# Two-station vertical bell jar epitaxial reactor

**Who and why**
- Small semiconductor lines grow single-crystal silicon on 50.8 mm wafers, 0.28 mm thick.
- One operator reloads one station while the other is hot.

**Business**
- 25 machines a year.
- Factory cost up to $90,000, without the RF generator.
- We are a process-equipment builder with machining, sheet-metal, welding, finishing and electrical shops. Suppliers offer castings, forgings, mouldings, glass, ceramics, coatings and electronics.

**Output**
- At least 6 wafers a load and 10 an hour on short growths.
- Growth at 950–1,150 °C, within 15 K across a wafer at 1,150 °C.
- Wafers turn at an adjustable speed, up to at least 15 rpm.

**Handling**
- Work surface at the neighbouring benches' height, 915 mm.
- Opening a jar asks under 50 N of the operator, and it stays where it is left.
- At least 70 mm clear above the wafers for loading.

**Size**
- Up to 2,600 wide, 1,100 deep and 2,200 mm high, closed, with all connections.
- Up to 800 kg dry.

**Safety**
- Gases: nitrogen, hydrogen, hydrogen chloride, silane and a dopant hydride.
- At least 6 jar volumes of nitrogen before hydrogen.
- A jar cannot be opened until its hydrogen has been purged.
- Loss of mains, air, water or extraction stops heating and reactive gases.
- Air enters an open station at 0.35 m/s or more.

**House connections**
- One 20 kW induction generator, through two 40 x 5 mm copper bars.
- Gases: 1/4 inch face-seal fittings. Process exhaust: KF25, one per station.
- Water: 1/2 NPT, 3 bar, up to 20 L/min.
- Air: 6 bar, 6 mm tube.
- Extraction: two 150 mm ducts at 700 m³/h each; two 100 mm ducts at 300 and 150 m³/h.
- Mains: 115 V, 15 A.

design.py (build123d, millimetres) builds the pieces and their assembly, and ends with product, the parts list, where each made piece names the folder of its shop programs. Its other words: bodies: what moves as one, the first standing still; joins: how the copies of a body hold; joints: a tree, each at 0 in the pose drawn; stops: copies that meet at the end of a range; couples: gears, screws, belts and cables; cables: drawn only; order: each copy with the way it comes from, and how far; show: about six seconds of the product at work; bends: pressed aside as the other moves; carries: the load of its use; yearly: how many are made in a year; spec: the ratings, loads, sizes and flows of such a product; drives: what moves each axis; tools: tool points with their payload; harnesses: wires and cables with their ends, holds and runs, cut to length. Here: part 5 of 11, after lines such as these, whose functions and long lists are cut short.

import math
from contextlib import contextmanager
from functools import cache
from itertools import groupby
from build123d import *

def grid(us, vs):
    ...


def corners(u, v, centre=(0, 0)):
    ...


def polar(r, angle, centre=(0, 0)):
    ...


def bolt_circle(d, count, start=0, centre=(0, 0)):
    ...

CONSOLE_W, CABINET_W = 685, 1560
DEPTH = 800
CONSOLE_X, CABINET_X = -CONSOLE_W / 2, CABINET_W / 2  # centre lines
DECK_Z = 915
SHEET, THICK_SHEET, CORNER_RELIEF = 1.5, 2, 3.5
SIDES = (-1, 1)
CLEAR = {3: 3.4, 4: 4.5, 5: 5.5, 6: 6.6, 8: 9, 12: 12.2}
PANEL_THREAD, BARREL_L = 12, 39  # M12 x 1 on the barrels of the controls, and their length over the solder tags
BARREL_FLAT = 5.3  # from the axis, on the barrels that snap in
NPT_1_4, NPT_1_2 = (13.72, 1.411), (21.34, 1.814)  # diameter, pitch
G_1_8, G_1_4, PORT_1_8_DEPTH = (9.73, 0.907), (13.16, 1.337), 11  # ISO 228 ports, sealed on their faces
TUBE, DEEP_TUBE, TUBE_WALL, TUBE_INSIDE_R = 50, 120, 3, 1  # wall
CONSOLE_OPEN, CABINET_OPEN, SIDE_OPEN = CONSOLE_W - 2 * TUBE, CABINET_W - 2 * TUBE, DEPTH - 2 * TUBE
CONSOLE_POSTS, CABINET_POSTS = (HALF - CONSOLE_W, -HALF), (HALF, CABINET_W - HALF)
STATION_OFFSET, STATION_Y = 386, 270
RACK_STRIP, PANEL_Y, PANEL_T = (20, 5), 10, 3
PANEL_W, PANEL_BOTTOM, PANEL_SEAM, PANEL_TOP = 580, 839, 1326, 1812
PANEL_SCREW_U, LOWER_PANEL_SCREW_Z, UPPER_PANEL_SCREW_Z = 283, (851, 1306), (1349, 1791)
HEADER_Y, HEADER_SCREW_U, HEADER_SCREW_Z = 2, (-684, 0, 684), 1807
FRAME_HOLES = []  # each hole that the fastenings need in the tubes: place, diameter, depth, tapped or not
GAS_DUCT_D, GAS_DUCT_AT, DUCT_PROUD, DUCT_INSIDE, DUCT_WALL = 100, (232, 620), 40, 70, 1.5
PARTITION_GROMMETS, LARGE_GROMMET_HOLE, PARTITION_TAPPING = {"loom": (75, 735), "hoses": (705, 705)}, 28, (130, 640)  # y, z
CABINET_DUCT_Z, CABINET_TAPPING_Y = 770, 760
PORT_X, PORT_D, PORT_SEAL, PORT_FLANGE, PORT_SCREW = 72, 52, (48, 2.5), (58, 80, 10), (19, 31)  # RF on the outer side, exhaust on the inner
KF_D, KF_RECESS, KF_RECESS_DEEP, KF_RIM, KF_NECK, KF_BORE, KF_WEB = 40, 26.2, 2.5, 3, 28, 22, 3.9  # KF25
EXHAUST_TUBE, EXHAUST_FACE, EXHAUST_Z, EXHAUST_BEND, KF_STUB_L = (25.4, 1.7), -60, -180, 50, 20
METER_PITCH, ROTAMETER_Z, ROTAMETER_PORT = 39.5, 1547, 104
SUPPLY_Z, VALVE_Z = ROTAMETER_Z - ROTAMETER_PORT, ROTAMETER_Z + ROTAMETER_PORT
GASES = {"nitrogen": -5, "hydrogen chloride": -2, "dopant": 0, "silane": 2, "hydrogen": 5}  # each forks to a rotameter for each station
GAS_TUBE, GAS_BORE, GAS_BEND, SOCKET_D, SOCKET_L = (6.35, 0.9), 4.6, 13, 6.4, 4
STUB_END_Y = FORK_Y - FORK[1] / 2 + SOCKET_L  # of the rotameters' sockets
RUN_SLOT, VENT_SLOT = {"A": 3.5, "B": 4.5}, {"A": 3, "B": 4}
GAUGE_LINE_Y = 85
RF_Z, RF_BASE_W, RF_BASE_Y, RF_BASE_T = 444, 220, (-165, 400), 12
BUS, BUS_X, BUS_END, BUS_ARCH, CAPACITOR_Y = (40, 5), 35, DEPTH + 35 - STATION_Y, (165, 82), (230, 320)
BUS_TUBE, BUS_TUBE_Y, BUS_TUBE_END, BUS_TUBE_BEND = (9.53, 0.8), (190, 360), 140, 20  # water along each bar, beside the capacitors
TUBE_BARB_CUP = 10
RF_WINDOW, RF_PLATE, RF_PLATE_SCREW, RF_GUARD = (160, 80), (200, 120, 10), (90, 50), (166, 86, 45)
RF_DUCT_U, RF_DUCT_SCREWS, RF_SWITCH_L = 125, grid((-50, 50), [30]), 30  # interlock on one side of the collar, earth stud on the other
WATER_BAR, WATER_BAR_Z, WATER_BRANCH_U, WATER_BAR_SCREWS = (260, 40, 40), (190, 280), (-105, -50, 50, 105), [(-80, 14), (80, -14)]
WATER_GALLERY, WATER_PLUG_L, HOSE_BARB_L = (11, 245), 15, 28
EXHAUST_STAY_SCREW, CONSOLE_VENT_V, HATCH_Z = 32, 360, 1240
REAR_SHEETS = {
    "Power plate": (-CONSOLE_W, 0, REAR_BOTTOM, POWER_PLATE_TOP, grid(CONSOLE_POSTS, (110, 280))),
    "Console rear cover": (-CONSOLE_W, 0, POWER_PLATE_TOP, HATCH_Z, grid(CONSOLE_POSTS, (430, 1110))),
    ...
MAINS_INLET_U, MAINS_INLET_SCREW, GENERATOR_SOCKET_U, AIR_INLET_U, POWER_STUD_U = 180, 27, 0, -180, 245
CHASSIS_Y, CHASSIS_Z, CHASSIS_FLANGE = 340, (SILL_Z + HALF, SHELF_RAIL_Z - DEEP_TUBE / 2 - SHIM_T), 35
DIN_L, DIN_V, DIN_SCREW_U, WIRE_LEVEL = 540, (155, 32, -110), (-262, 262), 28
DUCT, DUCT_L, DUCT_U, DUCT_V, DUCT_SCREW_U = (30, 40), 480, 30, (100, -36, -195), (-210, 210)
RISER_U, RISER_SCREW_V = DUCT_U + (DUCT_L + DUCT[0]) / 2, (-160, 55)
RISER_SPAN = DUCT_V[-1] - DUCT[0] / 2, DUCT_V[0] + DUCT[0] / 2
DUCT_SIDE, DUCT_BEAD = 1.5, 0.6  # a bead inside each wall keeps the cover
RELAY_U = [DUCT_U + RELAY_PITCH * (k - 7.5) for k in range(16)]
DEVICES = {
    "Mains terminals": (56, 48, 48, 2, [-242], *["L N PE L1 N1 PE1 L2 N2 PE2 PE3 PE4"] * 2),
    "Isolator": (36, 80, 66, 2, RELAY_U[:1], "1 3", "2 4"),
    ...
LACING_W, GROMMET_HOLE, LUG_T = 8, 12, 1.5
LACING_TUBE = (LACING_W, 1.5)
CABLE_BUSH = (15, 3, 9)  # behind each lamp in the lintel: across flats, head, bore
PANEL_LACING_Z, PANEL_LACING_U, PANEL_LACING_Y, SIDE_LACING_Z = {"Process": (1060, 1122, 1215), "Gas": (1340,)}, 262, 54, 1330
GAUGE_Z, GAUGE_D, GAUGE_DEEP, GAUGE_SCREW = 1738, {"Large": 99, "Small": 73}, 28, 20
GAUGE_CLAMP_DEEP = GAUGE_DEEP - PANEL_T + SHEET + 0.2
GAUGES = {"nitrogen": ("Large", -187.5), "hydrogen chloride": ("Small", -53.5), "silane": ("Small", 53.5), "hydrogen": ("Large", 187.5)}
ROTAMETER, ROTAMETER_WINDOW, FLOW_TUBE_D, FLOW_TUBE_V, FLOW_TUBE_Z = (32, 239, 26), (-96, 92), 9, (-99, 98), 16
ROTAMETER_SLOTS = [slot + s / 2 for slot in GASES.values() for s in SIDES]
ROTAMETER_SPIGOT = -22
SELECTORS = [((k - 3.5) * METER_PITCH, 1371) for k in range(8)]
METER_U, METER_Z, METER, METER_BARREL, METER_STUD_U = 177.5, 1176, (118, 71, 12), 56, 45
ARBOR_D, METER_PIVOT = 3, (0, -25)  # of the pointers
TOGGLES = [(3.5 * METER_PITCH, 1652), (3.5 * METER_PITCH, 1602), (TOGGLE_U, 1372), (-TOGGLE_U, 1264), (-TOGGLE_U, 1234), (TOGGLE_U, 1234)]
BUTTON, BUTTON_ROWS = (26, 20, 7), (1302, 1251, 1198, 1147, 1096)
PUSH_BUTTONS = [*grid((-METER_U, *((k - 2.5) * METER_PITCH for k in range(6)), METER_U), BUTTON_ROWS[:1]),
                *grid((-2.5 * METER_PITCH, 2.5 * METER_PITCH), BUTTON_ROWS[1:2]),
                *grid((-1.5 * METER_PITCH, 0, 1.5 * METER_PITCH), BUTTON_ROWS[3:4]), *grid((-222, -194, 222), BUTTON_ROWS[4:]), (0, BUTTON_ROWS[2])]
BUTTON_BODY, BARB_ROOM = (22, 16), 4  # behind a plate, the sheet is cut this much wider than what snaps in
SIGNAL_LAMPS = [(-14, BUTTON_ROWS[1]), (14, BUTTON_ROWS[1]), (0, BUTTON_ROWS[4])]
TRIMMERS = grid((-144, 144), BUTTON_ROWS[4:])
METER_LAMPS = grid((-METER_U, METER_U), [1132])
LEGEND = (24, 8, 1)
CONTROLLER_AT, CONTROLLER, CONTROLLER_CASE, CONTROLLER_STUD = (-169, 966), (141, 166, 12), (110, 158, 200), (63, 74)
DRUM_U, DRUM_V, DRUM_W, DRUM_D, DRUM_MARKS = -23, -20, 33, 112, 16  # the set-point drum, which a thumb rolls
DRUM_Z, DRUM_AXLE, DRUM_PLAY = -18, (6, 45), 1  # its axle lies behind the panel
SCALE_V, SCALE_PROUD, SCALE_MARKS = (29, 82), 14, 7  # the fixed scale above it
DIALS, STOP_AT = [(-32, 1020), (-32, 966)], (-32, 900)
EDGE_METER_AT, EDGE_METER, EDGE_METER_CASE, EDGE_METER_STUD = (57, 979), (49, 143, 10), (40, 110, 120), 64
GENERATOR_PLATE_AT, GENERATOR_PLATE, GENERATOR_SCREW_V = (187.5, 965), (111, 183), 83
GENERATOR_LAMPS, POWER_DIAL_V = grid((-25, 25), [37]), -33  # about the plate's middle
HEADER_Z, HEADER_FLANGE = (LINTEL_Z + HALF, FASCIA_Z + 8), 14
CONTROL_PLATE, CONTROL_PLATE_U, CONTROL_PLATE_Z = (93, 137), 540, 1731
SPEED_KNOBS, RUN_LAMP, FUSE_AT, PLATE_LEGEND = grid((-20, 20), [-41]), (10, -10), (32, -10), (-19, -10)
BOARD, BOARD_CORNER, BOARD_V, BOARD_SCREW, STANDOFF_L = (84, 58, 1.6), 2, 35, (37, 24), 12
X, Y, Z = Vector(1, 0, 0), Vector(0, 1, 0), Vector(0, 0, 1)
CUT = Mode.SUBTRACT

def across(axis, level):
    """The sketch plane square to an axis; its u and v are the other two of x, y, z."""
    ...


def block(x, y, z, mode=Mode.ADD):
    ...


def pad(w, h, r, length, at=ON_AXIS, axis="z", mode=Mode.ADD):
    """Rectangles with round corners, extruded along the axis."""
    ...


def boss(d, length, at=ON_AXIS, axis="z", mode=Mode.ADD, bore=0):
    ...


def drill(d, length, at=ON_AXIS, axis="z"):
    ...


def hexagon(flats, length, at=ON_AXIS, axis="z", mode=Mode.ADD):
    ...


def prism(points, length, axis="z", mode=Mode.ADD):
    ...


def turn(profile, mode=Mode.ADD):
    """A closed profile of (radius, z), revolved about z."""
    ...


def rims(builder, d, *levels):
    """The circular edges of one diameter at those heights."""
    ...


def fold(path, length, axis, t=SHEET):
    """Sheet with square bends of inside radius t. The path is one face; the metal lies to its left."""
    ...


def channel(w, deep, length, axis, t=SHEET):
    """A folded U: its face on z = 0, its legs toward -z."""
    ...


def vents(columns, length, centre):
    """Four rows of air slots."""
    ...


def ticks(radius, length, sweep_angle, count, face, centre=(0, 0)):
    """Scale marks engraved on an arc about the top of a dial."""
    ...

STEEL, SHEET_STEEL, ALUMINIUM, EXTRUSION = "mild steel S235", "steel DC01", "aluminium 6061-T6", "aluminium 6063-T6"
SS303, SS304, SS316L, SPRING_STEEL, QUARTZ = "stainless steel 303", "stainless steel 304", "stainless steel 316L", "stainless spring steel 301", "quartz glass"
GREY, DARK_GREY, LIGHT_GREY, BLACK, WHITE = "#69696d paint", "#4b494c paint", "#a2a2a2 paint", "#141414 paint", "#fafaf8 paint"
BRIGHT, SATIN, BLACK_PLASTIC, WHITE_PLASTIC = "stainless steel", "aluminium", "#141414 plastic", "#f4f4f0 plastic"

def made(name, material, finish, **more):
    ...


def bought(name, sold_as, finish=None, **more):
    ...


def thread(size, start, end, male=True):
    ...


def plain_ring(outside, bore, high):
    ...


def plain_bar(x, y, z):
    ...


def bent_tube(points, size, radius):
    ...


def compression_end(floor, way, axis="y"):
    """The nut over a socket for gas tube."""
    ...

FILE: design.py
@bought("RF duct switch", "plunger interlock switch M12, contact 24 V 1 A, with leads", BLACK_PLASTIC, material="PA6", grams=30, threads=[thread((PANEL_THREAD, 1), (0, 0, 0), (0, 0, 12))])
def make_rf_duct_switch():  # in one piece with its plunger
    """The flange of the generator's duct presses it; without the duct there is no RF."""
    with BuildPart() as switch:
        pad(18, 30, 2, (-RF_SWITCH_L, 0))
        boss(PANEL_THREAD, (0, 12))
        boss(6, (12, 18))
    return switch.part


# ======== Water
@made("Water manifold", "brass C360", "brass", threads=[thread(NPT_1_2, (0, 0, 0), (0, 0, -14), False)])
def make_water_manifold():
    """Its back lies on the service plate, at z = 0."""
    long, high, deep = WATER_BAR
    with BuildPart() as bar:
        block(long, high, (-deep, 0))
        drill(WATER_GALLERY[0], (long / 2 - WATER_GALLERY[1], long / 2), [(0, -deep / 2)], "x")
        drill(G_1_4[0], (long / 2 - WATER_PLUG_L, long / 2), [(0, -deep / 2)], "x")
        drill(NPT_1_2[0], (-deep / 2 + 2, 0))
        drill(G_1_4[0], (-deep, -deep / 2 - 2), grid(WATER_BRANCH_U, [0]))
        drill(5, (-11, 0), WATER_BAR_SCREWS)
    return bar.part


PIPE_END = [thread(G_1_4, (0, 0, 0), (0, 0, -10))]


def barb(z):
    turn([(0, z), (4.6, z), (4.6, z + 8), (5.3, z + 8), (4.6, z + 15), (5.3, z + 15), (4.4, z + 22), (0, z + 22)])


@bought("Hose barb", "push-on hose barb 9.5 to G 1/4 with sealing ring", "brass", grams=25, threads=PIPE_END)
def make_hose_barb():
    with BuildPart() as fitting:
        boss(G_1_4[0], (-10, 0))
        hexagon(16, (0, 6))
        barb(6)
        drill(7, (-10, HOSE_BARB_L))
    return fitting.part


@bought("Tube barb", "push-on hose barb 9.5 to solder cup 9.53", "brass", material="brass CW617N", grams=18)
def make_tube_barb():
    """About the end of its tube."""
    with BuildPart() as fitting:
        boss(14, (-TUBE_BARB_CUP, 6))
        barb(6)
        drill(7, (0, HOSE_BARB_L))
        drill(BUS_TUBE[0] + 0.07, (-TUBE_BARB_CUP, 0))
    return fitting.part


@bought("Flow switch", "in-line water flow switch 2 L/min, reed contact 24 V, G 1/4 with sealing ring to barb 9.5", "brass", grams=210, threads=PIPE_END)
def make_flow_switch():
    with BuildPart() as switch:
        boss(G_1_4[0], (-10, 0))
        hexagon(24, (0, 65))
        block(14, (-24, -10), (12, 52))
        barb(65)
        drill(7, (-10, 87))
    return switch.part


@bought("Pipe plug", "hexagon plug G 1/4 with sealing ring", "brass", grams=20, threads=PIPE_END)
def make_pipe_plug():
    with BuildPart() as plug:
        boss(G_1_4[0], (-10, 0))
        hexagon(16, (0, 5))
    return plug.part


# ======== Rear covers. Seen from behind, about their middles
def rear_place(name):
    x_from, x_to, z_from, z_to, _ = REAR_SHEETS[name]
    return rear((x_from + x_to) / 2, DEPTH, (z_from + z_to) / 2)


def on_rear(name, points):
    """Points (x, z) of the machine, as they lie on a rear sheet."""
    middle = rear_place(name).position
    return [(middle.X - x, z - middle.Z) for x, z in points]


def rear_sheet(name, t=SHEET):
    x_from, x_to, z_from, z_to, fixings = REAR_SHEETS[name]
    with BuildPart() as sheet:
        pad(x_to - x_from - 2, z_to - z_from - 2, 2, (0, t))
        drill(CLEAR[5], (0, t), on_rear(name, fixings))
    return sheet.part


@made("Power plate", SHEET_STEEL, GREY)
def make_power_plate():
    with BuildPart() as plate:
        add(rear_sheet("Power plate", THICK_SHEET))
        drill(44, (0, THICK_SHEET), [(MAINS_INLET_U, 0)])
        drill(4, (0, THICK_SHEET), grid([MAINS_INLET_U], (-MAINS_INLET_SCREW, MAINS_INLET_SCREW)))
        drill(CLEAR[PANEL_THREAD], (0, THICK_SHEET), grid((GENERATOR_SOCKET_U, AIR_INLET_U), [0]))
    return plate.part


@made("Console rear cover", SHEET_STEEL, GREY)
def make_console_rear_cover():
    with BuildPart() as cover:
        add(rear_sheet("Console rear cover"))
        for s in SIDES:
            vents(4, (0, SHEET), (0, s * CONSOLE_VENT_V))
    return cover.part


def bulkhead_points():
    slots = [*GASES.values(), *VENT_SLOT.values()]
    return on_rear("Gas inlet plate", [(CONSOLE_X + slot * METER_PITCH, SUPPLY_Z) for slot in slots])


@made("Gas inlet plate", SS304, BRIGHT)
def make_gas_inlet_plate():
    with BuildPart() as plate:
        add(rear_sheet("Gas inlet plate", THICK_SHEET))
        drill(CLEAR[PANEL_THREAD], (0, THICK_SHEET), bulkhead_points())
    return plate.part


@made("Gas box cover", SHEET_STEEL, GREY)
def make_gas_box_cover():
    return rear_sheet("Gas box cover")


@made("Regulator hatch", SHEET_STEEL, GREY)
def make_regulator_hatch():
    """Gives the hand a way to the regulators' knobs, under the shut gas box."""
    return rear_sheet("Regulator hatch")


@made("Lower rear cover", SHEET_STEEL, GREY)
def make_lower_rear_cover():
    return rear_sheet("Lower rear cover")


@made("Upper rear cover", SHEET_STEEL, GREY)
def make_upper_rear_cover():
    return rear_sheet("Upper rear cover")


def service_points():
    """Where the exhausts, the RF bars and the water manifolds meet the service plate."""
    return (on_rear("Service plate", [(CABINET_X + s * (STATION_OFFSET - PORT_X), DECK_Z + EXHAUST_Z) for s in SIDES]),
            on_rear("Service plate", [(CABINET_X, RF_Z + BUS[1] / 2)])[0], on_rear("Service plate", grid([CABINET_X], WATER_BAR_Z)))


@made("Service plate", SHEET_STEEL, GREY)
def make_service_plate():
    (exhausts, rf, water), through = service_points(), (0, THICK_SHEET)
    with BuildPart() as plate:
        add(rear_sheet("Service plate", THICK_SHEET))
        drill(KF_D + 2, through, exhausts)
        drill(4, through, [(u + s * EXHAUST_STAY_SCREW, v) for u, v in exhausts for s in SIDES])
        pad(*RF_WINDOW, 5, through, [rf], mode=CUT)
        drill(28, through, water)
        drill(GAS_DUCT_D + 0.2, through, on_rear("Service plate", [(CABINET_X, CABINET_DUCT_Z)]))
        drill(CLEAR[PANEL_THREAD], through, [(rf[0] - RF_DUCT_U, rf[1])])
        drill(CLEAR[5], through, corners(*RF_PLATE_SCREW, rf) + [(u + a, v + b) for u, v in water for a, b in WATER_BAR_SCREWS])
    return plate.part


@made("Exhaust stay", SS304, BRIGHT)
def make_exhaust_stay():
    with BuildPart() as stay:
        pad(2 * EXHAUST_STAY_SCREW + 16, 56, 4, (0, THICK_SHEET))
        pad(EXHAUST_TUBE[0] + 0.3, 60, EXHAUST_TUBE[0] / 2, (0, THICK_SHEET), [(0, 30 - EXHAUST_TUBE[0] / 2 - 0.05)], mode=CUT)
        drill(CLEAR[4], (0, THICK_SHEET), grid((-EXHAUST_STAY_SCREW, EXHAUST_STAY_SCREW), [0]))
    return stay.part


@bought("Mains inlet", "flanged locking inlet L5-15, 125 V 15 A", WHITE_PLASTIC, grams=90)
def make_mains_inlet():
    with BuildPart() as inlet:
        boss(66, (0, 3))
        boss(43, (-42, 0))
        drill(39, (-20, 3))
        pad(1.6, 6, 0.5, (-20, -3), bolt_circle(18, 3))
        drill(CLEAR[4], (0, 3), grid([0], (-MAINS_INLET_SCREW, MAINS_INLET_SCREW)))
    return inlet.part


BARREL = [thread((PANEL_THREAD, 1), (0, 0, 0), (0, 0, -16))]


@bought("Generator socket", "panel socket M12 8-pole, 30 V 2 A", "nickel", grams=20, threads=BARREL)
def make_generator_socket():
    with BuildPart() as socket:
        boss(PANEL_THREAD, (-18, 14))
        hexagon(17, (0, 4))
        drill(9, (5, 14))
    return socket.part


@bought("Air inlet", "push-in bulkhead union for tube 6", "nickel", grams=18, threads=BARREL)
def make_air_inlet():
    with BuildPart() as union:
        boss(PANEL_THREAD, (-22, 10))
        hexagon(17, (0, 5))
        drill(6, (-22, 10))
    return union.part


# ======== Relay chassis
def duct_screws():
    return grid([DUCT_U + u for u in DUCT_SCREW_U], DUCT_V) + grid([RISER_U], RISER_SCREW_V)


@made("Chassis plate", "galvanised steel DX51D", "zinc steel")
def make_chassis_plate():
    high = CHASSIS_Z[1] - CHASSIS_Z[0]
    with BuildPart() as plate:
        channel(high, CHASSIS_FLANGE, CONSOLE_W - 10, "x", THICK_SHEET)
        drill(CLEAR[5], high, [(x - CONSOLE_X, 12 - CHASSIS_FLANGE) for x in CONSOLE_POSTS], "y")
        drill(4, (-THICK_SHEET, 0), grid(DIN_SCREW_U, DIN_V) + duct_screws())
    return plate.part


@bought("Mounting rail", "top-hat rail EN 60715 35 x 7.5 x 540", "zinc steel", material=SHEET_STEEL, grams=180)
def make_mounting_rail():
    with BuildPart() as rail:
        block(DIN_L, 27, (0, 7.5))
        block(DIN_L, 35, (6.5, 7.5))
        block(DIN_L, 25, (1, 7.5), CUT)
        drill(CLEAR[4], (0, 1), grid(DIN_SCREW_U, [0]))
    return rail.part


@bought("Wire duct", "slotted wiring duct 30 x 40 x 480", "#8a8d90 plastic", material="PVC", grams=160)
def make_wire_duct():
    wide, high = DUCT
    with BuildPart() as duct:
        block(DUCT_L, wide, (0, high))
        block(DUCT_L, wide - 2 * DUCT_SIDE, (2, high - DUCT_SIDE), CUT)
        block(DUCT_L, wide - 2 * (DUCT_SIDE + DUCT_BEAD), (2, high), CUT)
        pad(14, 2 * high - 20, 2, wide, [(u - DUCT_U, high) for u in RELAY_U], "y", CUT)
        drill(CLEAR[4], (0, 2), grid(DUCT_SCREW_U, [0]))
    return duct.part


@bought("Riser duct", "wiring duct 30 x 40 x 315 with break-out walls", "#8a8d90 plastic", material="PVC", grams=110)
def make_riser_duct():
    wide, high = DUCT
    with BuildPart() as duct:
        block(wide, RISER_SPAN, (0, high))
        block(wide - 2 * DUCT_SIDE, RISER_SPAN, (2, high - DUCT_SIDE), CUT)
        block(wide - 2 * (DUCT_SIDE + DUCT_BEAD), RISER_SPAN, (2, high), CUT)
        pad(wide + 10, 2 * high - 4, 2, (-wide / 2, 0), grid(DUCT_V, [high]), "x", CUT)
        drill(CLEAR[4], (0, 2), grid([0], RISER_SCREW_V))
    return duct.part


def duct_cover(length, axis):
    """Its two ribs catch under the duct's beads."""
    wall = DUCT[0] / 2 - DUCT_SIDE
    rib = [(wall - DUCT_BEAD, 0), (wall - DUCT_BEAD, -DUCT_SIDE), (wall, -DUCT_SIDE), (wall - 1, -3.5), (wall - 1.6, -3.5), (wall - 1.6, 0)]
    with BuildPart() as cover:
        prism([(-DUCT[0] / 2, 0), (DUCT[0] / 2, 0), (wall + 1, DUCT_SIDE), (-wall - 1, DUCT_SIDE)], length, axis)
        for s in SIDES:
            prism([(s * v, z) for v, z in rib], length, axis)
    return cover.part


@bought("Duct cover", "snap-on cover for wiring duct 30 x 480", "#8a8d90 plastic", material="PVC", grams=35)
def make_duct_cover():
    return duct_cover(DUCT_L, "x")


@bought("Riser cover", "snap-on cover for wiring duct 30 x 315", "#8a8d90 plastic", material="PVC", grams=25)
def make_riser_cover():
    return duct_cover(RISER_SPAN, "y")


def terminal_row(name, side):
    """Where the upper (1) or lower (-1) terminals of a device lie across it."""
    wide, pins = DEVICES[name][0], DEVICES[name][5 if side > 0 else 6].split()
    return {pin: ((k + 0.5) / len(pins) - 0.5) * wide for k, pin in enumerate(pins)}


def rail_device(name):
    """A housing with push-in terminals in its shoulders, and a foot whose lips catch behind the rail."""
    wide, high, deep = DEVICES[name][:3]
    with BuildPart() as device:
        block(wide, high, (7.5, 0.65 * deep))
        block(wide, min(45, high - 20), (7.5, deep + 7.5))
        for s in SIDES:
            prism([(s * v, z) for v, z in [(17.5, 7.5), (17.5, 6.5), (16.7, 6.5), (17.7, 4), (19, 4), (19, 7.5)]], wide, "x")
            with Locations(grid(terminal_row(name, s).values(), [s * high / 2])):
                block(2.2, 6, (WIRE_LEVEL - 2, WIRE_LEVEL + 2), CUT)
    return device.part


@bought("Isolator", "switch disconnector 2-pole 115 V 16 A, rail clip", "#d5d5d0 plastic", material="PA6", grams=170)
def make_isolator():
    return rail_device("Isolator")


@bought("Breaker", "circuit breaker 1-pole 115 V C4, rail clip", "#d5d5d0 plastic", material="PA6", grams=120)
def make_breaker():
    return rail_device("Breaker")


@bought("Contactor", "contactor 3-pole 9 A, coil 24 V, rail clip", "#55585c plastic", material="PA6", grams=350)
def make_contactor():
    return rail_device("Contactor")


@bought("Horn", "alarm buzzer 24 V 1 W, 90 dB, rail clip", "#c0281e plastic", material="PA6", grams=60)
def make_horn():
    return rail_device("Horn")


@bought("Power supply", "power supply 115 V to 24 V 5 A 120 W, rail clip", "#55585c plastic", material="PA6", grams=600)
def make_power_supply():
    return rail_device("Power supply")


@bought("Timer", "timer relay 24 V, on delay 1 s to 100 min from supply or control input, remote setting, rail clip", "#d5d5d0 plastic", material="PA6", grams=130)
def make_timer():
    return rail_device("Timer")


@bought("Relay", "plug-in relay 4 changeover, coil 24 V 0.9 W, with socket, rail clip", "#3c4f78 plastic", material="PA6", grams=110)
def make_relay():
    return rail_device("Relay")


@bought("Mains terminals", "11 feed-through terminals 2.5 mm2, five for earth, rail clip", "#8a8d90 plastic", material="PA6", grams=90)
def make_mains_terminals():
    return rail_device("Mains terminals")


@bought("Terminal strip", "50 feed-through terminals 1.5 mm2, rail clip", "#8a8d90 plastic", material="PA6", grams=240)
def make_terminal_strip():
    return rail_device("Terminal strip")


# ======== What holds the wiring
@made("Lacing bar", STEEL, GREY)
def make_lacing_bar():
    return plain_bar(LACING_W, LACING_W, (0, CONSOLE_OPEN))


@made("Panel lacing bar", "aluminium 5052-H32", WHITE)
def make_panel_lacing_bar():
    """A bow on the back of a panel, which carries its loom."""
    u, z = PANEL_LACING_U, PANEL_Y + PANEL_T - PANEL_LACING_Y
    return bent_tube([(-u, 0, 0), (-u, 0, z), (u, 0, z), (u, 0, 0)], LACING_TUBE, 28)


@made("Side lacing bar", STEEL, GREY)
def make_side_lacing_bar():
    return plain_bar(LACING_W, LACING_W, (0, SIDE_OPEN))


def rubber_grommet(hole):
    r = hole / 2
    with BuildPart() as grommet:
        turn([(r - 2, -3), (r - 0.5, -3), (r + 0.8, -1), (r, -1), (r, 1), (r + 2, 1), (r + 1.5, 3), (r - 2, 3)])
    return grommet.part


@bought("Grommet", "push-fit rubber grommet, hole 12, bore 8", "black rubber", material="rubber EPDM")
def make_grommet():
    return rubber_grommet(GROMMET_HOLE)


@bought("Large grommet", "push-fit rubber grommet, hole 28, bore 24", "black rubber", material="rubber EPDM")
def make_large_grommet():
    return rubber_grommet(LARGE_GROMMET_HOLE)


@bought("Cable bush", "screw-in nylon cable bush M12 x 1, bore 9", BLACK_PLASTIC, material="PA6", threads=[thread((PANEL_THREAD, 1), (0, 0, 0), (0, 0, -TUBE_WALL))])
def make_cable_bush():
    flats, head, bore = CABLE_BUSH
    with BuildPart() as bush:
        boss(PANEL_THREAD, (-TUBE_WALL, 0))
        hexagon(flats, (0, head))
        drill(bore, (-TUBE_WALL, head))
        fillet(rims(bush, bore, -TUBE_WALL, head), 0.8)
    return bush.part


@bought("Earth stud", "flanged weld stud M6 x 14, copper plated", "copper", material=STEEL, threads=[thread((6, 1), (0, 0, 3), (0, 0, 14))])
def make_earth_stud():
    with BuildPart() as stud:
        boss(13, (0, 3))
        boss(6, (3, 14))
    return stud.part


# ======== Control panels
def generator_points(points):
    return [(GENERATOR_PLATE_AT[0] + u, GENERATOR_PLATE_AT[1] + v) for u, v in points]


def meter_studs(u=0, v=0):
    return grid((u - METER_STUD_U, u + METER_STUD_U), [v])


def edge_meter_studs(u=0, v=0):
    return grid([u], (v - EDGE_METER_STUD, v + EDGE_METER_STUD))


def generator_screws():
    return grid([0], (-GENERATOR_SCREW_V, GENERATOR_SCREW_V))


def button_holes(span, at, turned=False):
    with Locations(at):
        block(*(size + 0.3 for size in BUTTON_BODY[::-1 if turned else 1]), span, CUT)


def keyed_holes(span, at):
    """For barrels with a flat."""
    d = CLEAR[PANEL_THREAD]
    with BuildSketch(across("z", span[0])) as holes:
        with Locations(at):
            Circle(d / 2)
        with Locations([(u, v + BARREL_FLAT + 0.1) for u, v in at]):
            Rectangle(d, 1, align=(Align.CENTER, Align.MIN), mode=CUT)
    extrude(holes.sketch, span[1] - span[0], mode=CUT)


def above(z, points):
    return [(u, v - z) for u, v in points]


@made("Gas control panel", "aluminium 5052-H32", WHITE)
def make_gas_control_panel():
    through, z = (-PANEL_T, 0), PANEL_SEAM
    with BuildPart() as panel:
        block(PANEL_W, (0.3, PANEL_TOP - z), through)
        drill(CLEAR[5], through, above(z, grid((-PANEL_SCREW_U, PANEL_SCREW_U), UPPER_PANEL_SCREW_Z)))
        for size, u in GAUGES.values():
            drill(GAUGE_D[size] - 9, through, [(u, GAUGE_Z - z)])
        drill(CLEAR[PANEL_THREAD], through, above(z, grid([slot * METER_PITCH for slot in ROTAMETER_SLOTS], (SUPPLY_Z, VALVE_Z))))
        keyed_holes(through, above(z, SELECTORS + TOGGLES[:3]))
    return panel.part


@made("Process control panel", "aluminium 5052-H32", WHITE)
def make_process_control_panel():
    through, z, meters = (-PANEL_T, 0), PANEL_BOTTOM, grid((-METER_U, METER_U), [METER_Z])
    barrels = TRIMMERS + DIALS + [STOP_AT] + generator_points([(0, POWER_DIAL_V)])
    studs = meter_studs(*meters[0]) + meter_studs(*meters[1]) + corners(*CONTROLLER_STUD, CONTROLLER_AT) + edge_meter_studs(*EDGE_METER_AT)
    with BuildPart() as panel:
        block(PANEL_W, (0, PANEL_SEAM - z - 0.3), through)
        drill(CLEAR[5], through, above(z, grid((-PANEL_SCREW_U, PANEL_SCREW_U), LOWER_PANEL_SCREW_Z)))
        drill(CLEAR[PANEL_THREAD], through, above(z, barrels))
        button_holes(through, above(z, PUSH_BUTTONS + SIGNAL_LAMPS))
        pad(BUTTON_BODY[1] + BARB_ROOM, BUTTON_BODY[0] + BARB_ROOM, 2, through, above(z, generator_points(GENERATOR_LAMPS)), mode=CUT)
        keyed_holes(through, above(z, TOGGLES[3:]))
        drill(5, through, above(z, METER_LAMPS))
        drill(METER_BARREL + 1, through, above(z, meters))
        for at, (w, h, _) in ((CONTROLLER_AT, CONTROLLER_CASE), (EDGE_METER_AT, EDGE_METER_CASE)):
            pad(w + 1, h + 1, 1, through, above(z, [at]), mode=CUT)
        drill(CLEAR[4], through, above(z, studs))
        drill(4, through, above(z, generator_points(generator_screws())))
    return panel.part


@made("Legend plate", "acrylic", BLACK_PLASTIC)
def make_legend_plate():
    return plain_bar(LEGEND[0], LEGEND[1], (0, LEGEND[2]))


@made("Generator plate", "aluminium 5052-H32", "#858587 paint")
def make_generator_plate():
    with BuildPart() as plate:
        pad(*GENERATOR_PLATE, 2, (0, THICK_SHEET))
        button_holes((0, THICK_SHEET), GENERATOR_LAMPS, turned=True)
        drill(CLEAR[PANEL_THREAD], (0, THICK_SHEET), [(0, POWER_DIAL_V)])
        drill(CLEAR[4], (0, THICK_SHEET), generator_screws())
    return plate.part


# ---- Pressure gauges
LARGE_GAUGE, SMALL_GAUGE = (f"Bourdon pressure gauge {size}, 316, 0 to 4 bar, 1/4 NPT back stem" for size in (90, 63))
GAUGE_THREADS = [thread(NPT_1_4, (0, 0, -GAUGE_DEEP - 10), (0, 0, -GAUGE_DEEP - 20)),
                 *(thread((4, 0.7), (s * GAUGE_SCREW, 0, -GAUGE_DEEP), (s * GAUGE_SCREW, 0, 10 - GAUGE_DEEP), False) for s in SIDES)]


def gauge_case(d):
    r = d / 2
    with BuildPart() as case:
        turn([(0, -GAUGE_DEEP), (r - 5, -GAUGE_DEEP), (r - 5, 0), (r, 0), (r, 4), (r - 3, 8), (r - 7, 8), (r - 7, 3), (0, 3)])
        boss(ARBOR_D, (3, 5.5))
        hexagon(15, (-GAUGE_DEEP - 10, -GAUGE_DEEP))
        boss(NPT_1_4[0], (-GAUGE_DEEP - 20, -GAUGE_DEEP - 10))
        drill(4, (-GAUGE_DEEP, 10 - GAUGE_DEEP), grid((-GAUGE_SCREW, GAUGE_SCREW), [0]))
    return case.part


def gauge_dial(d):
    with BuildPart() as dial:
        boss(d - 14, (3, 4), bore=ARBOR_D + 1)
        ticks(d / 2 - 12, 4, 270, 21, 4)
        boss(3, (4, 5.5), [(0, -d / 3)])  # the pointer's stop pin
    return dial.part


def pointer(length, tail, angle, centre=(0, 0), wide=3.6):
    with BuildPart() as hand:
        prism([polar(length, angle - 0.5, centre), polar(length, angle + 0.5, centre),
               *(polar(wide / 2, angle + a, polar(-tail, angle, centre)) for a in (90, -90))], (4, 5))
        boss(7, (4, 5.5), [centre])
        drill(ARBOR_D, (4, 5.5), [centre])
    return hand.part


def gauge_glass(d):
    with BuildPart() as glass:
        boss(d - 14, (6, 7.5))
    return glass.part


def gauge_clamp(d):
    with BuildPart() as clamp:
        channel(d, GAUGE_CLAMP_DEEP, 26, "y")
        drill(18, (-SHEET, 0))
        drill(CLEAR[4], (-SHEET, 0), grid((-GAUGE_SCREW, GAUGE_SCREW), [0]))
    return clamp.part


@bought("Large gauge case", LARGE_GAUGE, BLACK, grams=300, threads=GAUGE_THREADS)
def make_large_gauge_case():
    return gauge_case(GAUGE_D["Large"])


@bought("Large gauge dial", LARGE_GAUGE, WHITE, grams=10)
def make_large_gauge_dial():
    return gauge_dial(GAUGE_D["Large"])


@bought("Large gauge pointer", LARGE_GAUGE, BLACK, grams=1)
def make_large_gauge_pointer():
    return pointer(34, 24, 225)


@bought("Large gauge glass", LARGE_GAUGE, "clear", material="glass", grams=15)
def make_large_gauge_glass():
    return gauge_glass(GAUGE_D["Large"])


@made("Large gauge clamp", SS304, BRIGHT)
def make_large_gauge_clamp():
    return gauge_clamp(GAUGE_D["Large"])


@bought("Small gauge case", SMALL_GAUGE, BLACK, grams=160, threads=GAUGE_THREADS)
def make_small_gauge_case():
    return gauge_case(GAUGE_D["Small"])


@bought("Small gauge dial", SMALL_GAUGE, WHITE, grams=10)
def make_small_gauge_dial():
    return gauge_dial(GAUGE_D["Small"])


@bought("Small gauge pointer", SMALL_GAUGE, BLACK, grams=1)
def make_small_gauge_pointer():
    return pointer(22, 14, 225)


@bought("Small gauge glass", SMALL_GAUGE, "clear", material="glass", grams=15)
def make_small_gauge_glass():
    return gauge_glass(GAUGE_D["Small"])


@made("Small gauge clamp", SS304, BRIGHT)
def make_small_gauge_clamp():
    return gauge_clamp(GAUGE_D["Small"])


@bought("Gauge connector", "female connector 1/4 NPT to compression end 6.35", BRIGHT, material=SS316L, grams=40, threads=[thread(NPT_1_4, (0, 0, 0), (0, 0, -12), False)])
def make_gauge_connector():
    end = PANEL_Y + GAUGE_DEEP + 10 - GAUGE_LINE_Y
    with BuildPart() as connector:
        hexagon(19, (-18, 0))
        boss(11, (end, -18))
        compression_end(end, -1, "z")
        drill(NPT_1_4[0], (-12, 0))
        drill(GAS_BORE, (end, 0))
    return connector.part


# ---- Rotameters
FLOW_METER = "glass tube rotameter, 150 scale, 316, with outlet needle valve, spigots 6.35"
PORTS = grid([0], (-ROTAMETER_PORT, ROTAMETER_PORT))


@bought("Rotameter", FLOW_METER, BLACK, material=SS316L, grams=420, threads=[thread((PANEL_THREAD, 1), (0, v, 0), (0, v, -14)) for _, v in PORTS])
def make_rotameter():  # in one piece with its two captive hollow screws
    """The screws are turned by their hexagons on its face; the upper one carries the needle."""
    end = ROTAMETER_SPIGOT
    with BuildPart() as body:
        block(ROTAMETER[0], ROTAMETER[1], (0, ROTAMETER[2]))
        fillet(body.edges().filter_by(Axis.Z), 13)
        block(ROTAMETER[0] - 8, ROTAMETER_WINDOW, (10, ROTAMETER[2]), CUT)
        with BuildSketch(across("z", 10)):
            with Locations((8, 0)):
                with GridLocations(0, 10, 1, 16):
                    Rectangle(5, 0.5)
        extrude(amount=-0.2, mode=CUT)
        pad(18, 12, 4, (ROTAMETER_WINDOW[0], ROTAMETER_WINDOW[0] + 8), [(0, FLOW_TUBE_Z)], "y")  # gland
        boss(PANEL_THREAD, (-14, 0), PORTS)
        boss(GAS_TUBE[0], (end, 0), PORTS)
        hexagon(14, (ROTAMETER[2], ROTAMETER[2] + 6), PORTS)
        drill(GAS_BORE, (end, FLOW_TUBE_Z + 3), PORTS)
        drill(4, 2 * ROTAMETER_PORT, [(0, FLOW_TUBE_Z)], "y")
        drill(FLOW_TUBE_D, FLOW_TUBE_V, [(0, FLOW_TUBE_Z)], "y")
        drill(5.05, (FLOW_TUBE_Z + 5, ROTAMETER[2] + 6), PORTS[1:])
    return body.part


@bought("Rotameter tube", FLOW_METER, "clear", material="glass", grams=25)
def make_rotameter_tube():
    with BuildPart() as tube:
        boss(FLOW_TUBE_D, FLOW_TUBE_V, [(0, FLOW_TUBE_Z)], "y", bore=5)
    return tube.part

@bought("Meter connector", "rotameter socket M12 x 1 with O-ring, long weld end 6.35", BRIGHT, material=SS316L, grams=45, threads=[thread((PANEL_THREAD, 1), (0, 0, -PANEL_T), (0, 0, -16), False)])
def make_meter_connector():
    """Welded to its line before the panel goes on; the rotameter plugs into it from the front. About the panel's face."""
    end = PANEL_Y - STUB_END_Y
    with BuildPart() as connector:
        hexagon(18, (ROTAMETER_SPIGOT - 4, -PANEL_T))
        boss(GAS_TUBE[0], (end, ROTAMETER_SPIGOT))
        drill(PANEL_THREAD, (-16, -PANEL_T))
        drill(SOCKET_D, (ROTAMETER_SPIGOT - 1, -PANEL_T))
        drill(GAS_BORE, (end, -PANEL_T))
    return connector.part


def round_knob(d, high, stem=3, spindle_d=6, spindle_l=12):
    """A fluted knob on its spindle, which runs in the unit below z = 0."""
    boss(d, (stem, stem + high))
    drill(d / 8, (stem + 3, stem + high), bolt_circle(1.05 * d, 8))
    boss(spindle_d, (-spindle_l, stem))


@bought("Needle knob", FLOW_METER, BLACK_PLASTIC, grams=12)
def make_needle_knob():
    with BuildPart() as knob:
        round_knob(17, 16, 4, 5, 11)
    return knob.part


# ---- Meters and controller
PANEL_METER = "moving-coil panel meter 118 x 71, 1 mA"
METER_FACE = (METER[0] - 13, METER[1] - 11)


def stud_threads(points):
    return [thread((4, 0.7), (u, v, 0), (u, v, -12)) for u, v in points]


@bought("Meter case", PANEL_METER, "#2a2a2c plastic", grams=220, threads=stud_threads(meter_studs()))
def make_meter_case():
    with BuildPart() as case:
        pad(METER[0], METER[1], 2, (0, METER[2]))
        block(*METER_FACE, (3, METER[2]), CUT)
        boss(ARBOR_D, (3, 5.5), [METER_PIVOT])
        boss(METER_BARREL, (-32, 0))
        boss(4, (-12, 0), meter_studs())
        boss(5, (-44, -32), grid((-13, 13), [0]))  # terminals
    return case.part


@bought("Meter dial", PANEL_METER, WHITE, grams=10)
def make_meter_dial():
    with BuildPart() as dial:
        block(*METER_FACE, (3, 4))
        drill(ARBOR_D + 1, (3, 4), [METER_PIVOT])
        ticks(48, 4, 100, 21, 4, METER_PIVOT)
    return dial.part


@bought("Meter pointer", PANEL_METER, LIGHT_GREY, material=ALUMINIUM)
def make_meter_pointer():
    return pointer(48, 1, 140, METER_PIVOT, 1)


@bought("Meter glass", PANEL_METER, "clear", material="glass", grams=25)
def make_meter_glass():
    return plain_bar(*METER_FACE, (METER[2] - 2, METER[2] - 0.5))


TEMPERATURE_CONTROLLER = "temperature controller with set-point drum, 115 V 15 W, output 0 to 5 mA"


def drum_slot():
    drill(DRUM_D + 2 * DRUM_PLAY, [DRUM_U + s * (DRUM_W / 2 + DRUM_PLAY) for s in SIDES], [(DRUM_V, DRUM_Z)], "x")


@bought("Controller case", TEMPERATURE_CONTROLLER, "#858587 paint", grams=2600, threads=stud_threads(corners(*CONTROLLER_STUD)))
def make_controller_case():
    with BuildPart() as case:
        pad(CONTROLLER[0], CONTROLLER[1], 2, (0, CONTROLLER[2]))
        block(CONTROLLER_CASE[0], CONTROLLER_CASE[1], (-CONTROLLER_CASE[2], 0))
        boss(4, (-12, 0), corners(*CONTROLLER_STUD))
        boss(20, (CONTROLLER[2], CONTROLLER[2] + 6), grid([39], (8, -23)))  # caps over the band and reset trimmers
        drum_slot()
        drill(DRUM_AXLE[0], [DRUM_U + s * DRUM_AXLE[1] / 2 for s in SIDES], [(DRUM_V, DRUM_Z)], "x")
    return case.part


@bought("Controller window", TEMPERATURE_CONTROLLER, BLACK_PLASTIC, grams=10)
def make_controller_window():
    return plain_bar((-2, 64), (20, 76), (CONTROLLER[2], CONTROLLER[2] + 2))


@bought("Controller drum surround", TEMPERATURE_CONTROLLER, BLACK_PLASTIC, grams=20)
def make_controller_drum_surround():
    with BuildPart() as surround:
        block((DRUM_U - 31, DRUM_U + 20), (-80, SCALE_V[1]), (CONTROLLER[2], CONTROLLER[2] + 2))
        drum_slot()
    return surround.part


@bought("Controller scale", TEMPERATURE_CONTROLLER, "#dcdcda plastic", grams=10)
def make_controller_scale():
    (low, high), face = SCALE_V, CONTROLLER[2] + 2 + SCALE_PROUD
    with BuildPart() as scale:
        block([DRUM_U + s * DRUM_W / 2 for s in SIDES], SCALE_V, (face - SCALE_PROUD, face))
        chamfer(scale.edges().filter_by(Axis.X).group_by(Axis.Z)[-1], 3)
        with BuildSketch(across("z", face)):
            with Locations((DRUM_U, (low + high) / 2)):
                with GridLocations(0, (high - low) / (SCALE_MARKS + 1), 1, SCALE_MARKS):
                    Rectangle(DRUM_W / 2, 0.5)
        extrude(amount=-0.2, mode=CUT)
    return scale.part


@bought("Controller drum", TEMPERATURE_CONTROLLER, "#dcdcda plastic", grams=60)
def make_controller_drum():
    with BuildPart() as drum:
        boss(DRUM_D, DRUM_W, axis="x")
        drill(1.2, DRUM_W, bolt_circle(DRUM_D, DRUM_MARKS, 180 / DRUM_MARKS), "x")  # scale marks
        boss(DRUM_AXLE[0] - 0.1, DRUM_AXLE[1] - 0.2, axis="x")
    return drum.part


@bought("Deviation meter", "edgewise deviation meter 49 x 143, 1 mA", BLACK_PLASTIC, grams=450, threads=stud_threads(edge_meter_studs()))
def make_deviation_meter():
    with BuildPart() as meter:
        pad(EDGE_METER[0], EDGE_METER[1], 2, (0, EDGE_METER[2]))
        block(EDGE_METER[0] - 14, EDGE_METER[1] - 24, (EDGE_METER[2] - 1, EDGE_METER[2]), CUT)
        block(EDGE_METER_CASE[0], EDGE_METER_CASE[1], (-EDGE_METER_CASE[2], 0))
        boss(4, (-12, 0), edge_meter_studs())
    return meter.part


# ---- Switches, lamps and knobs: each goes in from the front, and snaps in or has a threaded barrel
def tag_circle(count):
    return bolt_circle(7, count, 90)


def barrel(tags=2):
    boss(PANEL_THREAD, (-16, 0))
    boss(10.5, (-32, -16))
    with Locations(tag_circle(tags)):
        block(2, 0.6, (-BARREL_L, -32))


def square_cap():  # one with its body
    block(BUTTON[0], BUTTON[1], (0, 4))
    block(BUTTON[0] - 4, BUTTON[1] - 4, (4, BUTTON[2]))


def snap_body(turned=False):
    """A barbed arm at each narrow side catches behind the panel. Turned upright, it is for the generator's plate."""
    wide, grip = BUTTON_BODY[0], THICK_SHEET if turned else PANEL_T
    arm = [(-1.2, -16), (0, -16), (0, -grip - 5), (0.7, -grip), (0, -grip), (0, -1), (-1.2, -1)]
    block(*BUTTON_BODY[::-1] if turned else BUTTON_BODY, (-20, 0))
    for s in SIDES:
        recess = (s * (wide / 2 - 2.5), s * wide / 2), 8
        block(*recess[::-1] if turned else recess, (-16, 0), CUT)
        prism([(s * (wide / 2 + u), z) for u, z in arm], 6, "x" if turned else "y")


@bought("Push button", "lit snap-in push button switch 26 x 20, changeover, 24 V 3 A", "#38383a plastic", material="PA6", grams=18)
def make_push_button():
    with BuildPart() as button:
        square_cap()
        barrel(5)
        snap_body()
    return button.part


@bought("Panel lamp", "snap-in indicator lamp 26 x 20, 24 V 0.5 W", "#636365 plastic", material="PA6", grams=14)
def make_panel_lamp():
    with BuildPart() as lamp:
        square_cap()
        barrel()
        snap_body()
    return lamp.part


@bought("Signal lamp", "indicator lamp 26 x 20, 24 V 0.5 W", "#636365 plastic", grams=14, threads=BARREL)
def make_signal_lamp():
    with BuildPart() as lamp:
        square_cap()
        barrel()
    return lamp.part


def snap_barb(grip):
    """Catches behind a sheet of that thickness; a flat on the barrel keeps it from turning."""
    r = PANEL_THREAD / 2
    turn([(0, -grip - 5), (r, -grip - 5), (r + 0.5, -grip), (0, -grip)])
    block(PANEL_THREAD, (BARREL_FLAT, r + 1), (-BARREL_L, 0), CUT)


def round_head(profile, snaps_into=None):
    with BuildPart() as head:
        barrel()
        turn(profile)
        if snaps_into:
            snap_barb(snaps_into)
    return head.part


@bought("Stop button", "latching mushroom stop button 28, break contact, 24 V 3 A", "#2a1414 plastic", grams=30, threads=BARREL)
def make_stop_button():  # its head is pushed in, and turned to free it; in one piece
    return round_head([(0, 0), (9, 0), (9, 10), (14, 10), (14, 16), (9, 20), (0, 21)])


@bought("Run lamp", "snap-in indicator lamp 14, 24 V 0.5 W", BLACK_PLASTIC, material="PA6", grams=10)
def make_run_lamp():
    return round_head([(0, 0), (7, 0), (7, 4), (4, 8), (0, 9)], snaps_into=THICK_SHEET)


@bought("Fuse holder", "snap-in panel fuse holder 5 x 20 with fuse 1 A", BLACK_PLASTIC, material="PA6", grams=12)
def make_fuse_holder():
    return round_head([(0, 0), (9, 0), (9, 3), (7.5, 3), (7.5, 12), (0, 12)], snaps_into=THICK_SHEET)


@bought("Meter lamp", "snap-in indicator lamp 5, 24 V 0.3 W", BLACK_PLASTIC, material="PC", grams=2)
def make_meter_lamp():
    with BuildPart() as lamp:
        turn([(0, -18), (2.4, -18), (2.4, -7), (2.9, -PANEL_T), (2.4, -PANEL_T), (2.4, 0), (3.8, 0), (3.8, 2), (2, 4), (0, 4)])
    return lamp.part


OVAL_LAMP = "oblong snap-in indicator lamp 20 x 48, 24 V 1 W"


@bought("Generator lamp", OVAL_LAMP, "#2a2a2c plastic", material="PA6", grams=15)
def make_generator_lamp():
    with BuildPart() as lamp:
        barrel()
        snap_body(turned=True)
        pad(20, 48, 9.5, (0, 4))
    return lamp.part


@bought("Generator lamp lens", OVAL_LAMP, WHITE_PLASTIC, grams=2)
def make_generator_lamp_lens():
    with BuildPart() as lens:
        pad(9, 36, 4, (4, 7))
    return lens.part


@bought("Toggle switch", "snap-in toggle switch 14, 24 V 3 A", "#38383a plastic", material="PA6", grams=5)
def make_toggle_switch():  # its lever throws up and down; in one piece
    with BuildPart() as switch:
        pad(2, 0.8, 0.1, (-18, -13), grid((-4, 4), [0]))  # solder tags
        boss(PANEL_THREAD, (-13, 0))
        turn([(0, 0), (7, 0), (7, 1), (5, 3), (3, 3), (3, 5), (1.3, 5), (1.7, 14), (0, 15)])
        snap_barb(PANEL_T)
    return switch.part


def spindle_barrel(collar_d=15):
    with BuildPart() as body:
        barrel(3)
        boss(collar_d, (0, 2))
        drill(6.05, (-12, 2))
    return body.part


SELECTOR, TRIMMER = "snap-in rotary selector switch, 3 positions with detent, 24 V 3 A", "panel potentiometer 10k with knob 19"
SPEED_POT, TEN_TURN = "panel potentiometer 10k with knob 27", "ten-turn potentiometer 10k with counting dial"
POWER_POT = "wirewound potentiometer 1k 5 W with skirted dial 68"


@bought("Selector switch", SELECTOR, "#c8c8c6 plastic", material="PA6", grams=20)
def make_selector_switch():
    with BuildPart() as switch:
        add(spindle_barrel())
        snap_barb(PANEL_T)
    return switch.part


def pointer_knob():
    with BuildPart() as knob:
        with BuildSketch(across("z", 3)):
            with BuildLine():
                RadiusArc((-5, 10), (5, 10), 7)
                RadiusArc((5, 10), (3.5, -18), 24)
                RadiusArc((3.5, -18), (-3.5, -18), 5)
                RadiusArc((-3.5, -18), (-5, 10), 24)
            make_face()
        extrude(amount=15, dir=Z)
        boss(6, (-12, 3))
    return knob.part


@bought("Selector knob", SELECTOR, BLACK_PLASTIC, grams=8)
def make_selector_knob():
    return pointer_knob()


@bought("Light selector knob", SELECTOR, "#c8c8c6 plastic", grams=8)
def make_light_selector_knob():
    return pointer_knob()


@bought("Trimmer", TRIMMER, BLACK_PLASTIC, grams=15, threads=BARREL)
def make_trimmer():
    return spindle_barrel()


@bought("Trimmer knob", TRIMMER, BLACK_PLASTIC, grams=6)
def make_trimmer_knob():
    with BuildPart() as knob:
        round_knob(19, 14)
    return knob.part


@bought("Speed control", SPEED_POT, BLACK_PLASTIC, grams=15, threads=BARREL)
def make_speed_control():
    return spindle_barrel()


@bought("Speed control knob", SPEED_POT, BLACK_PLASTIC, grams=10)
def make_speed_control_knob():
    with BuildPart() as knob:
        round_knob(27, 15)
    return knob.part


@bought("Counting dial", TEN_TURN, "#2a2a2c plastic", grams=50, threads=BARREL)
def make_counting_dial():
    with BuildPart() as dial:
        add(spindle_barrel(28))
        prism([(-21, 29), (-21, 9), (-13, 0), (13, 0), (21, 9), (21, 29)], (0, 14))
        drill(28.5, (2, 14))
        drill(6.05, (0, 2))
        block(26, (18, 25), (13, 14), CUT)  # counter window
    return dial.part


@bought("Counting dial knob", TEN_TURN, BLACK_PLASTIC, grams=12)
def make_counting_dial_knob():
    with BuildPart() as knob:
        round_knob(27, 22)
    return knob.part


@bought("Power control", POWER_POT, BLACK_PLASTIC, grams=20, threads=BARREL)
def make_power_control():
    return spindle_barrel()


@bought("Power control knob", POWER_POT, BLACK_PLASTIC, grams=60)
def make_power_control_knob():
    with BuildPart() as knob:
        round_knob(48, 24)
        drill(14, (5, 30), bolt_circle(55, 8))  # deep finger flutes
        boss(64, (3, 5))
        boss(44, (3, 5), [(0, 24)])  # pointer lobe
    return knob.part


# ======== Header
def header_points(points):
    return [(s * CONTROL_PLATE_U + u, CONTROL_PLATE_Z - HEADER_Z[0] + v) for s in SIDES for u, v in points]


@made("Header", SHEET_STEEL, GREY)
def make_header():
    through = (-SHEET, 0)
    with BuildPart() as header:
        fold([(HEADER_Z[1] - HEADER_Z[0], 0), (0, 0), (0, -HEADER_FLANGE)], CABINET_OPEN - 4, "x")
        drill(CLEAR[5], through, grid(HEADER_SCREW_U, [HEADER_SCREW_Z - HEADER_Z[0]]))
        drill(CLEAR[PANEL_THREAD], through, header_points(SPEED_KNOBS))
        drill(PANEL_THREAD + BARB_ROOM, through, header_points([RUN_LAMP, FUSE_AT]))
        drill(4.2, through, header_points(corners(*BOARD_SCREW, (0, BOARD_V))))
    return header.part


@made("Rotation plate", "aluminium 5052-H32", WHITE)
def make_rotation_plate():
    with BuildPart() as plate:
        pad(*CONTROL_PLATE, 2, (0, THICK_SHEET))
        drill(CLEAR[PANEL_THREAD], (0, THICK_SHEET), SPEED_KNOBS)
        keyed_holes((0, THICK_SHEET), [RUN_LAMP, FUSE_AT])
    return plate.part


@made("Speed board", "FR4", "green plastic")
def make_speed_board():
    with BuildPart() as board:
        pad(BOARD[0], BOARD[1], BOARD_CORNER, (0, BOARD[2]))
        drill(3.2, (0, BOARD[2]), corners(*BOARD_SCREW))
    return board.part


@bought("Board standoff", f"STANDOFF M3x{STANDOFF_L}")
def make_board_standoff():
    return plain_ring(4.2, 3, STANDOFF_L)


@bought("Header fastener", "captive panel screw M5 x 12, slotted head 17", "chrome", grams=12, threads=[thread((5, 0.8), (0, 0, 0), (0, 0, -12))])
def make_header_fastener():
    with BuildPart() as screw:
        turn([(0, -12), (2.5, -12), (2.5, 0), (8.5, 0), (8.5, 3), (6, 6), (0, 7)])
        block(17, 1.5, (5, 7), CUT)
    return screw.part


# ======== Assembly: where each copy sits, what holds it, and the order in which it goes in
PLACES, BODIES, JOINS, ORDER = {}, {"frame": []}, [], []
JOINTS, STOPS, COUPLES, DRIVES, ROPES, TOOLS, MATES, FLOWS, BENDS = ([] for _ in range(9))
BENCH = [ORDER]  # the steps of the sub-assemblies that are being built
SCREW_STANDARD = {"Button": "ISO7380", "Cap": "ISO4762", "Countersunk": "ISO10642", "Set": "ISO4026"}
UPSIDE_DOWN = Rot(180, 0, 0)


def front(x, y, z):
    """For a piece whose face looks forward: its x runs right, its y up, its z toward the operator."""
    return Location(Plane((x, y, z), x_dir=X, z_dir=-Y))


def rear(x, y, z):
    return Location(Plane((x, y, z), x_dir=-X, z_dir=Y))


def flank(side, x, y, z):
    """For a piece whose face looks left (-1) or right (1); its y runs up."""
    return Location(Plane((x, y, z), x_dir=Y * side, z_dir=X * side))


def spots(place, pattern, level=0):
    return [place * Pos(u, v, level) for u, v in pattern]


def point(place, x=0, y=0, z=0):
    return [round(c, 3) for c in (place * Pos(x, y, z)).position]


def outward(place):
    return Vector(*(round(c, 6) for c in Plane(place).z_dir))


def copy_of(piece, place, body=None):
    PLACES.setdefault(piece, []).append(place)
    name = f"{piece}-{len(PLACES[piece])}"
    if body:
        BODIES.setdefault(body, []).append(name)
    return name


def place_of(copy):
    piece, number = copy.rsplit("-", 1)
    return PLACES[piece][int(number) - 1]


def step(names, *way, **more):
    """way: the moves that lead from the place outward."""
    moves = {"path": [list(move) for move in way]} if len(way) > 1 else {"from": list(way[0].normalized()), "travel": round(way[0].length)} if way else {}
    BENCH[-1].append({"put": names, **moves, **more})


def join(kind, first, *others):
    JOINS.extend([first, other, kind] for other in others)


def fit_all(piece, places, *way, body=None, **joins):
    """Copies that go in at one step; a word such as weld=[...] names what each is joined to."""
    names = [copy_of(piece, place, body) for place in places]
    step(names, *way)
    for kind, others in joins.items():
        for name in names:
            join(kind, name, *others)
    return names


def fit(piece, place, *way, **more):
    return fit_all(piece, [place], *way, **more)[0]


def fit_unit(parts, place, *way):
    """The parts of one bought unit, each (piece, body), in one step."""
    names = [copy_of(piece, place, body) for piece, body in parts]
    step(names, *way)
    return names


@contextmanager
def sub_assembly(name, *way):
    BENCH.append([])
    yield
    ORDER.append({"group": name, "steps": BENCH.pop()})
    step(["@" + name], *way)


def screws(kind, d, length, places, *way, clear=2, body=None, through=False):
    """Screws along their places' z, brought by the way until their tips stand clear of their seats.
    Where one meets the frame the tube is tapped, or drilled clear if the screw goes through."""
    piece = f"{kind} screw M{d}x{length}"
    bought(piece, f"{SCREW_STANDARD[kind]} M{d}x{length}", BRIGHT)
    FRAME_HOLES.extend((place, CLEAR[d] if through else d, length, not through) for place in places)
    return fit_all(piece, places, outward(places[0]) * (length + clear), *way, body=body)


def sheet_screws(places):
    return fit_all("Sheet screw", places, outward(places[0]) * 12)


def nuts(d, places, *way, clear=20):
    bought(f"Nut M{d}", "ISO4035 M12x1" if d == PANEL_THREAD else f"ISO4032 M{d}", BRIGHT)
    return fit_all(f"Nut M{d}", places, outward(places[0]) * clear, *way)
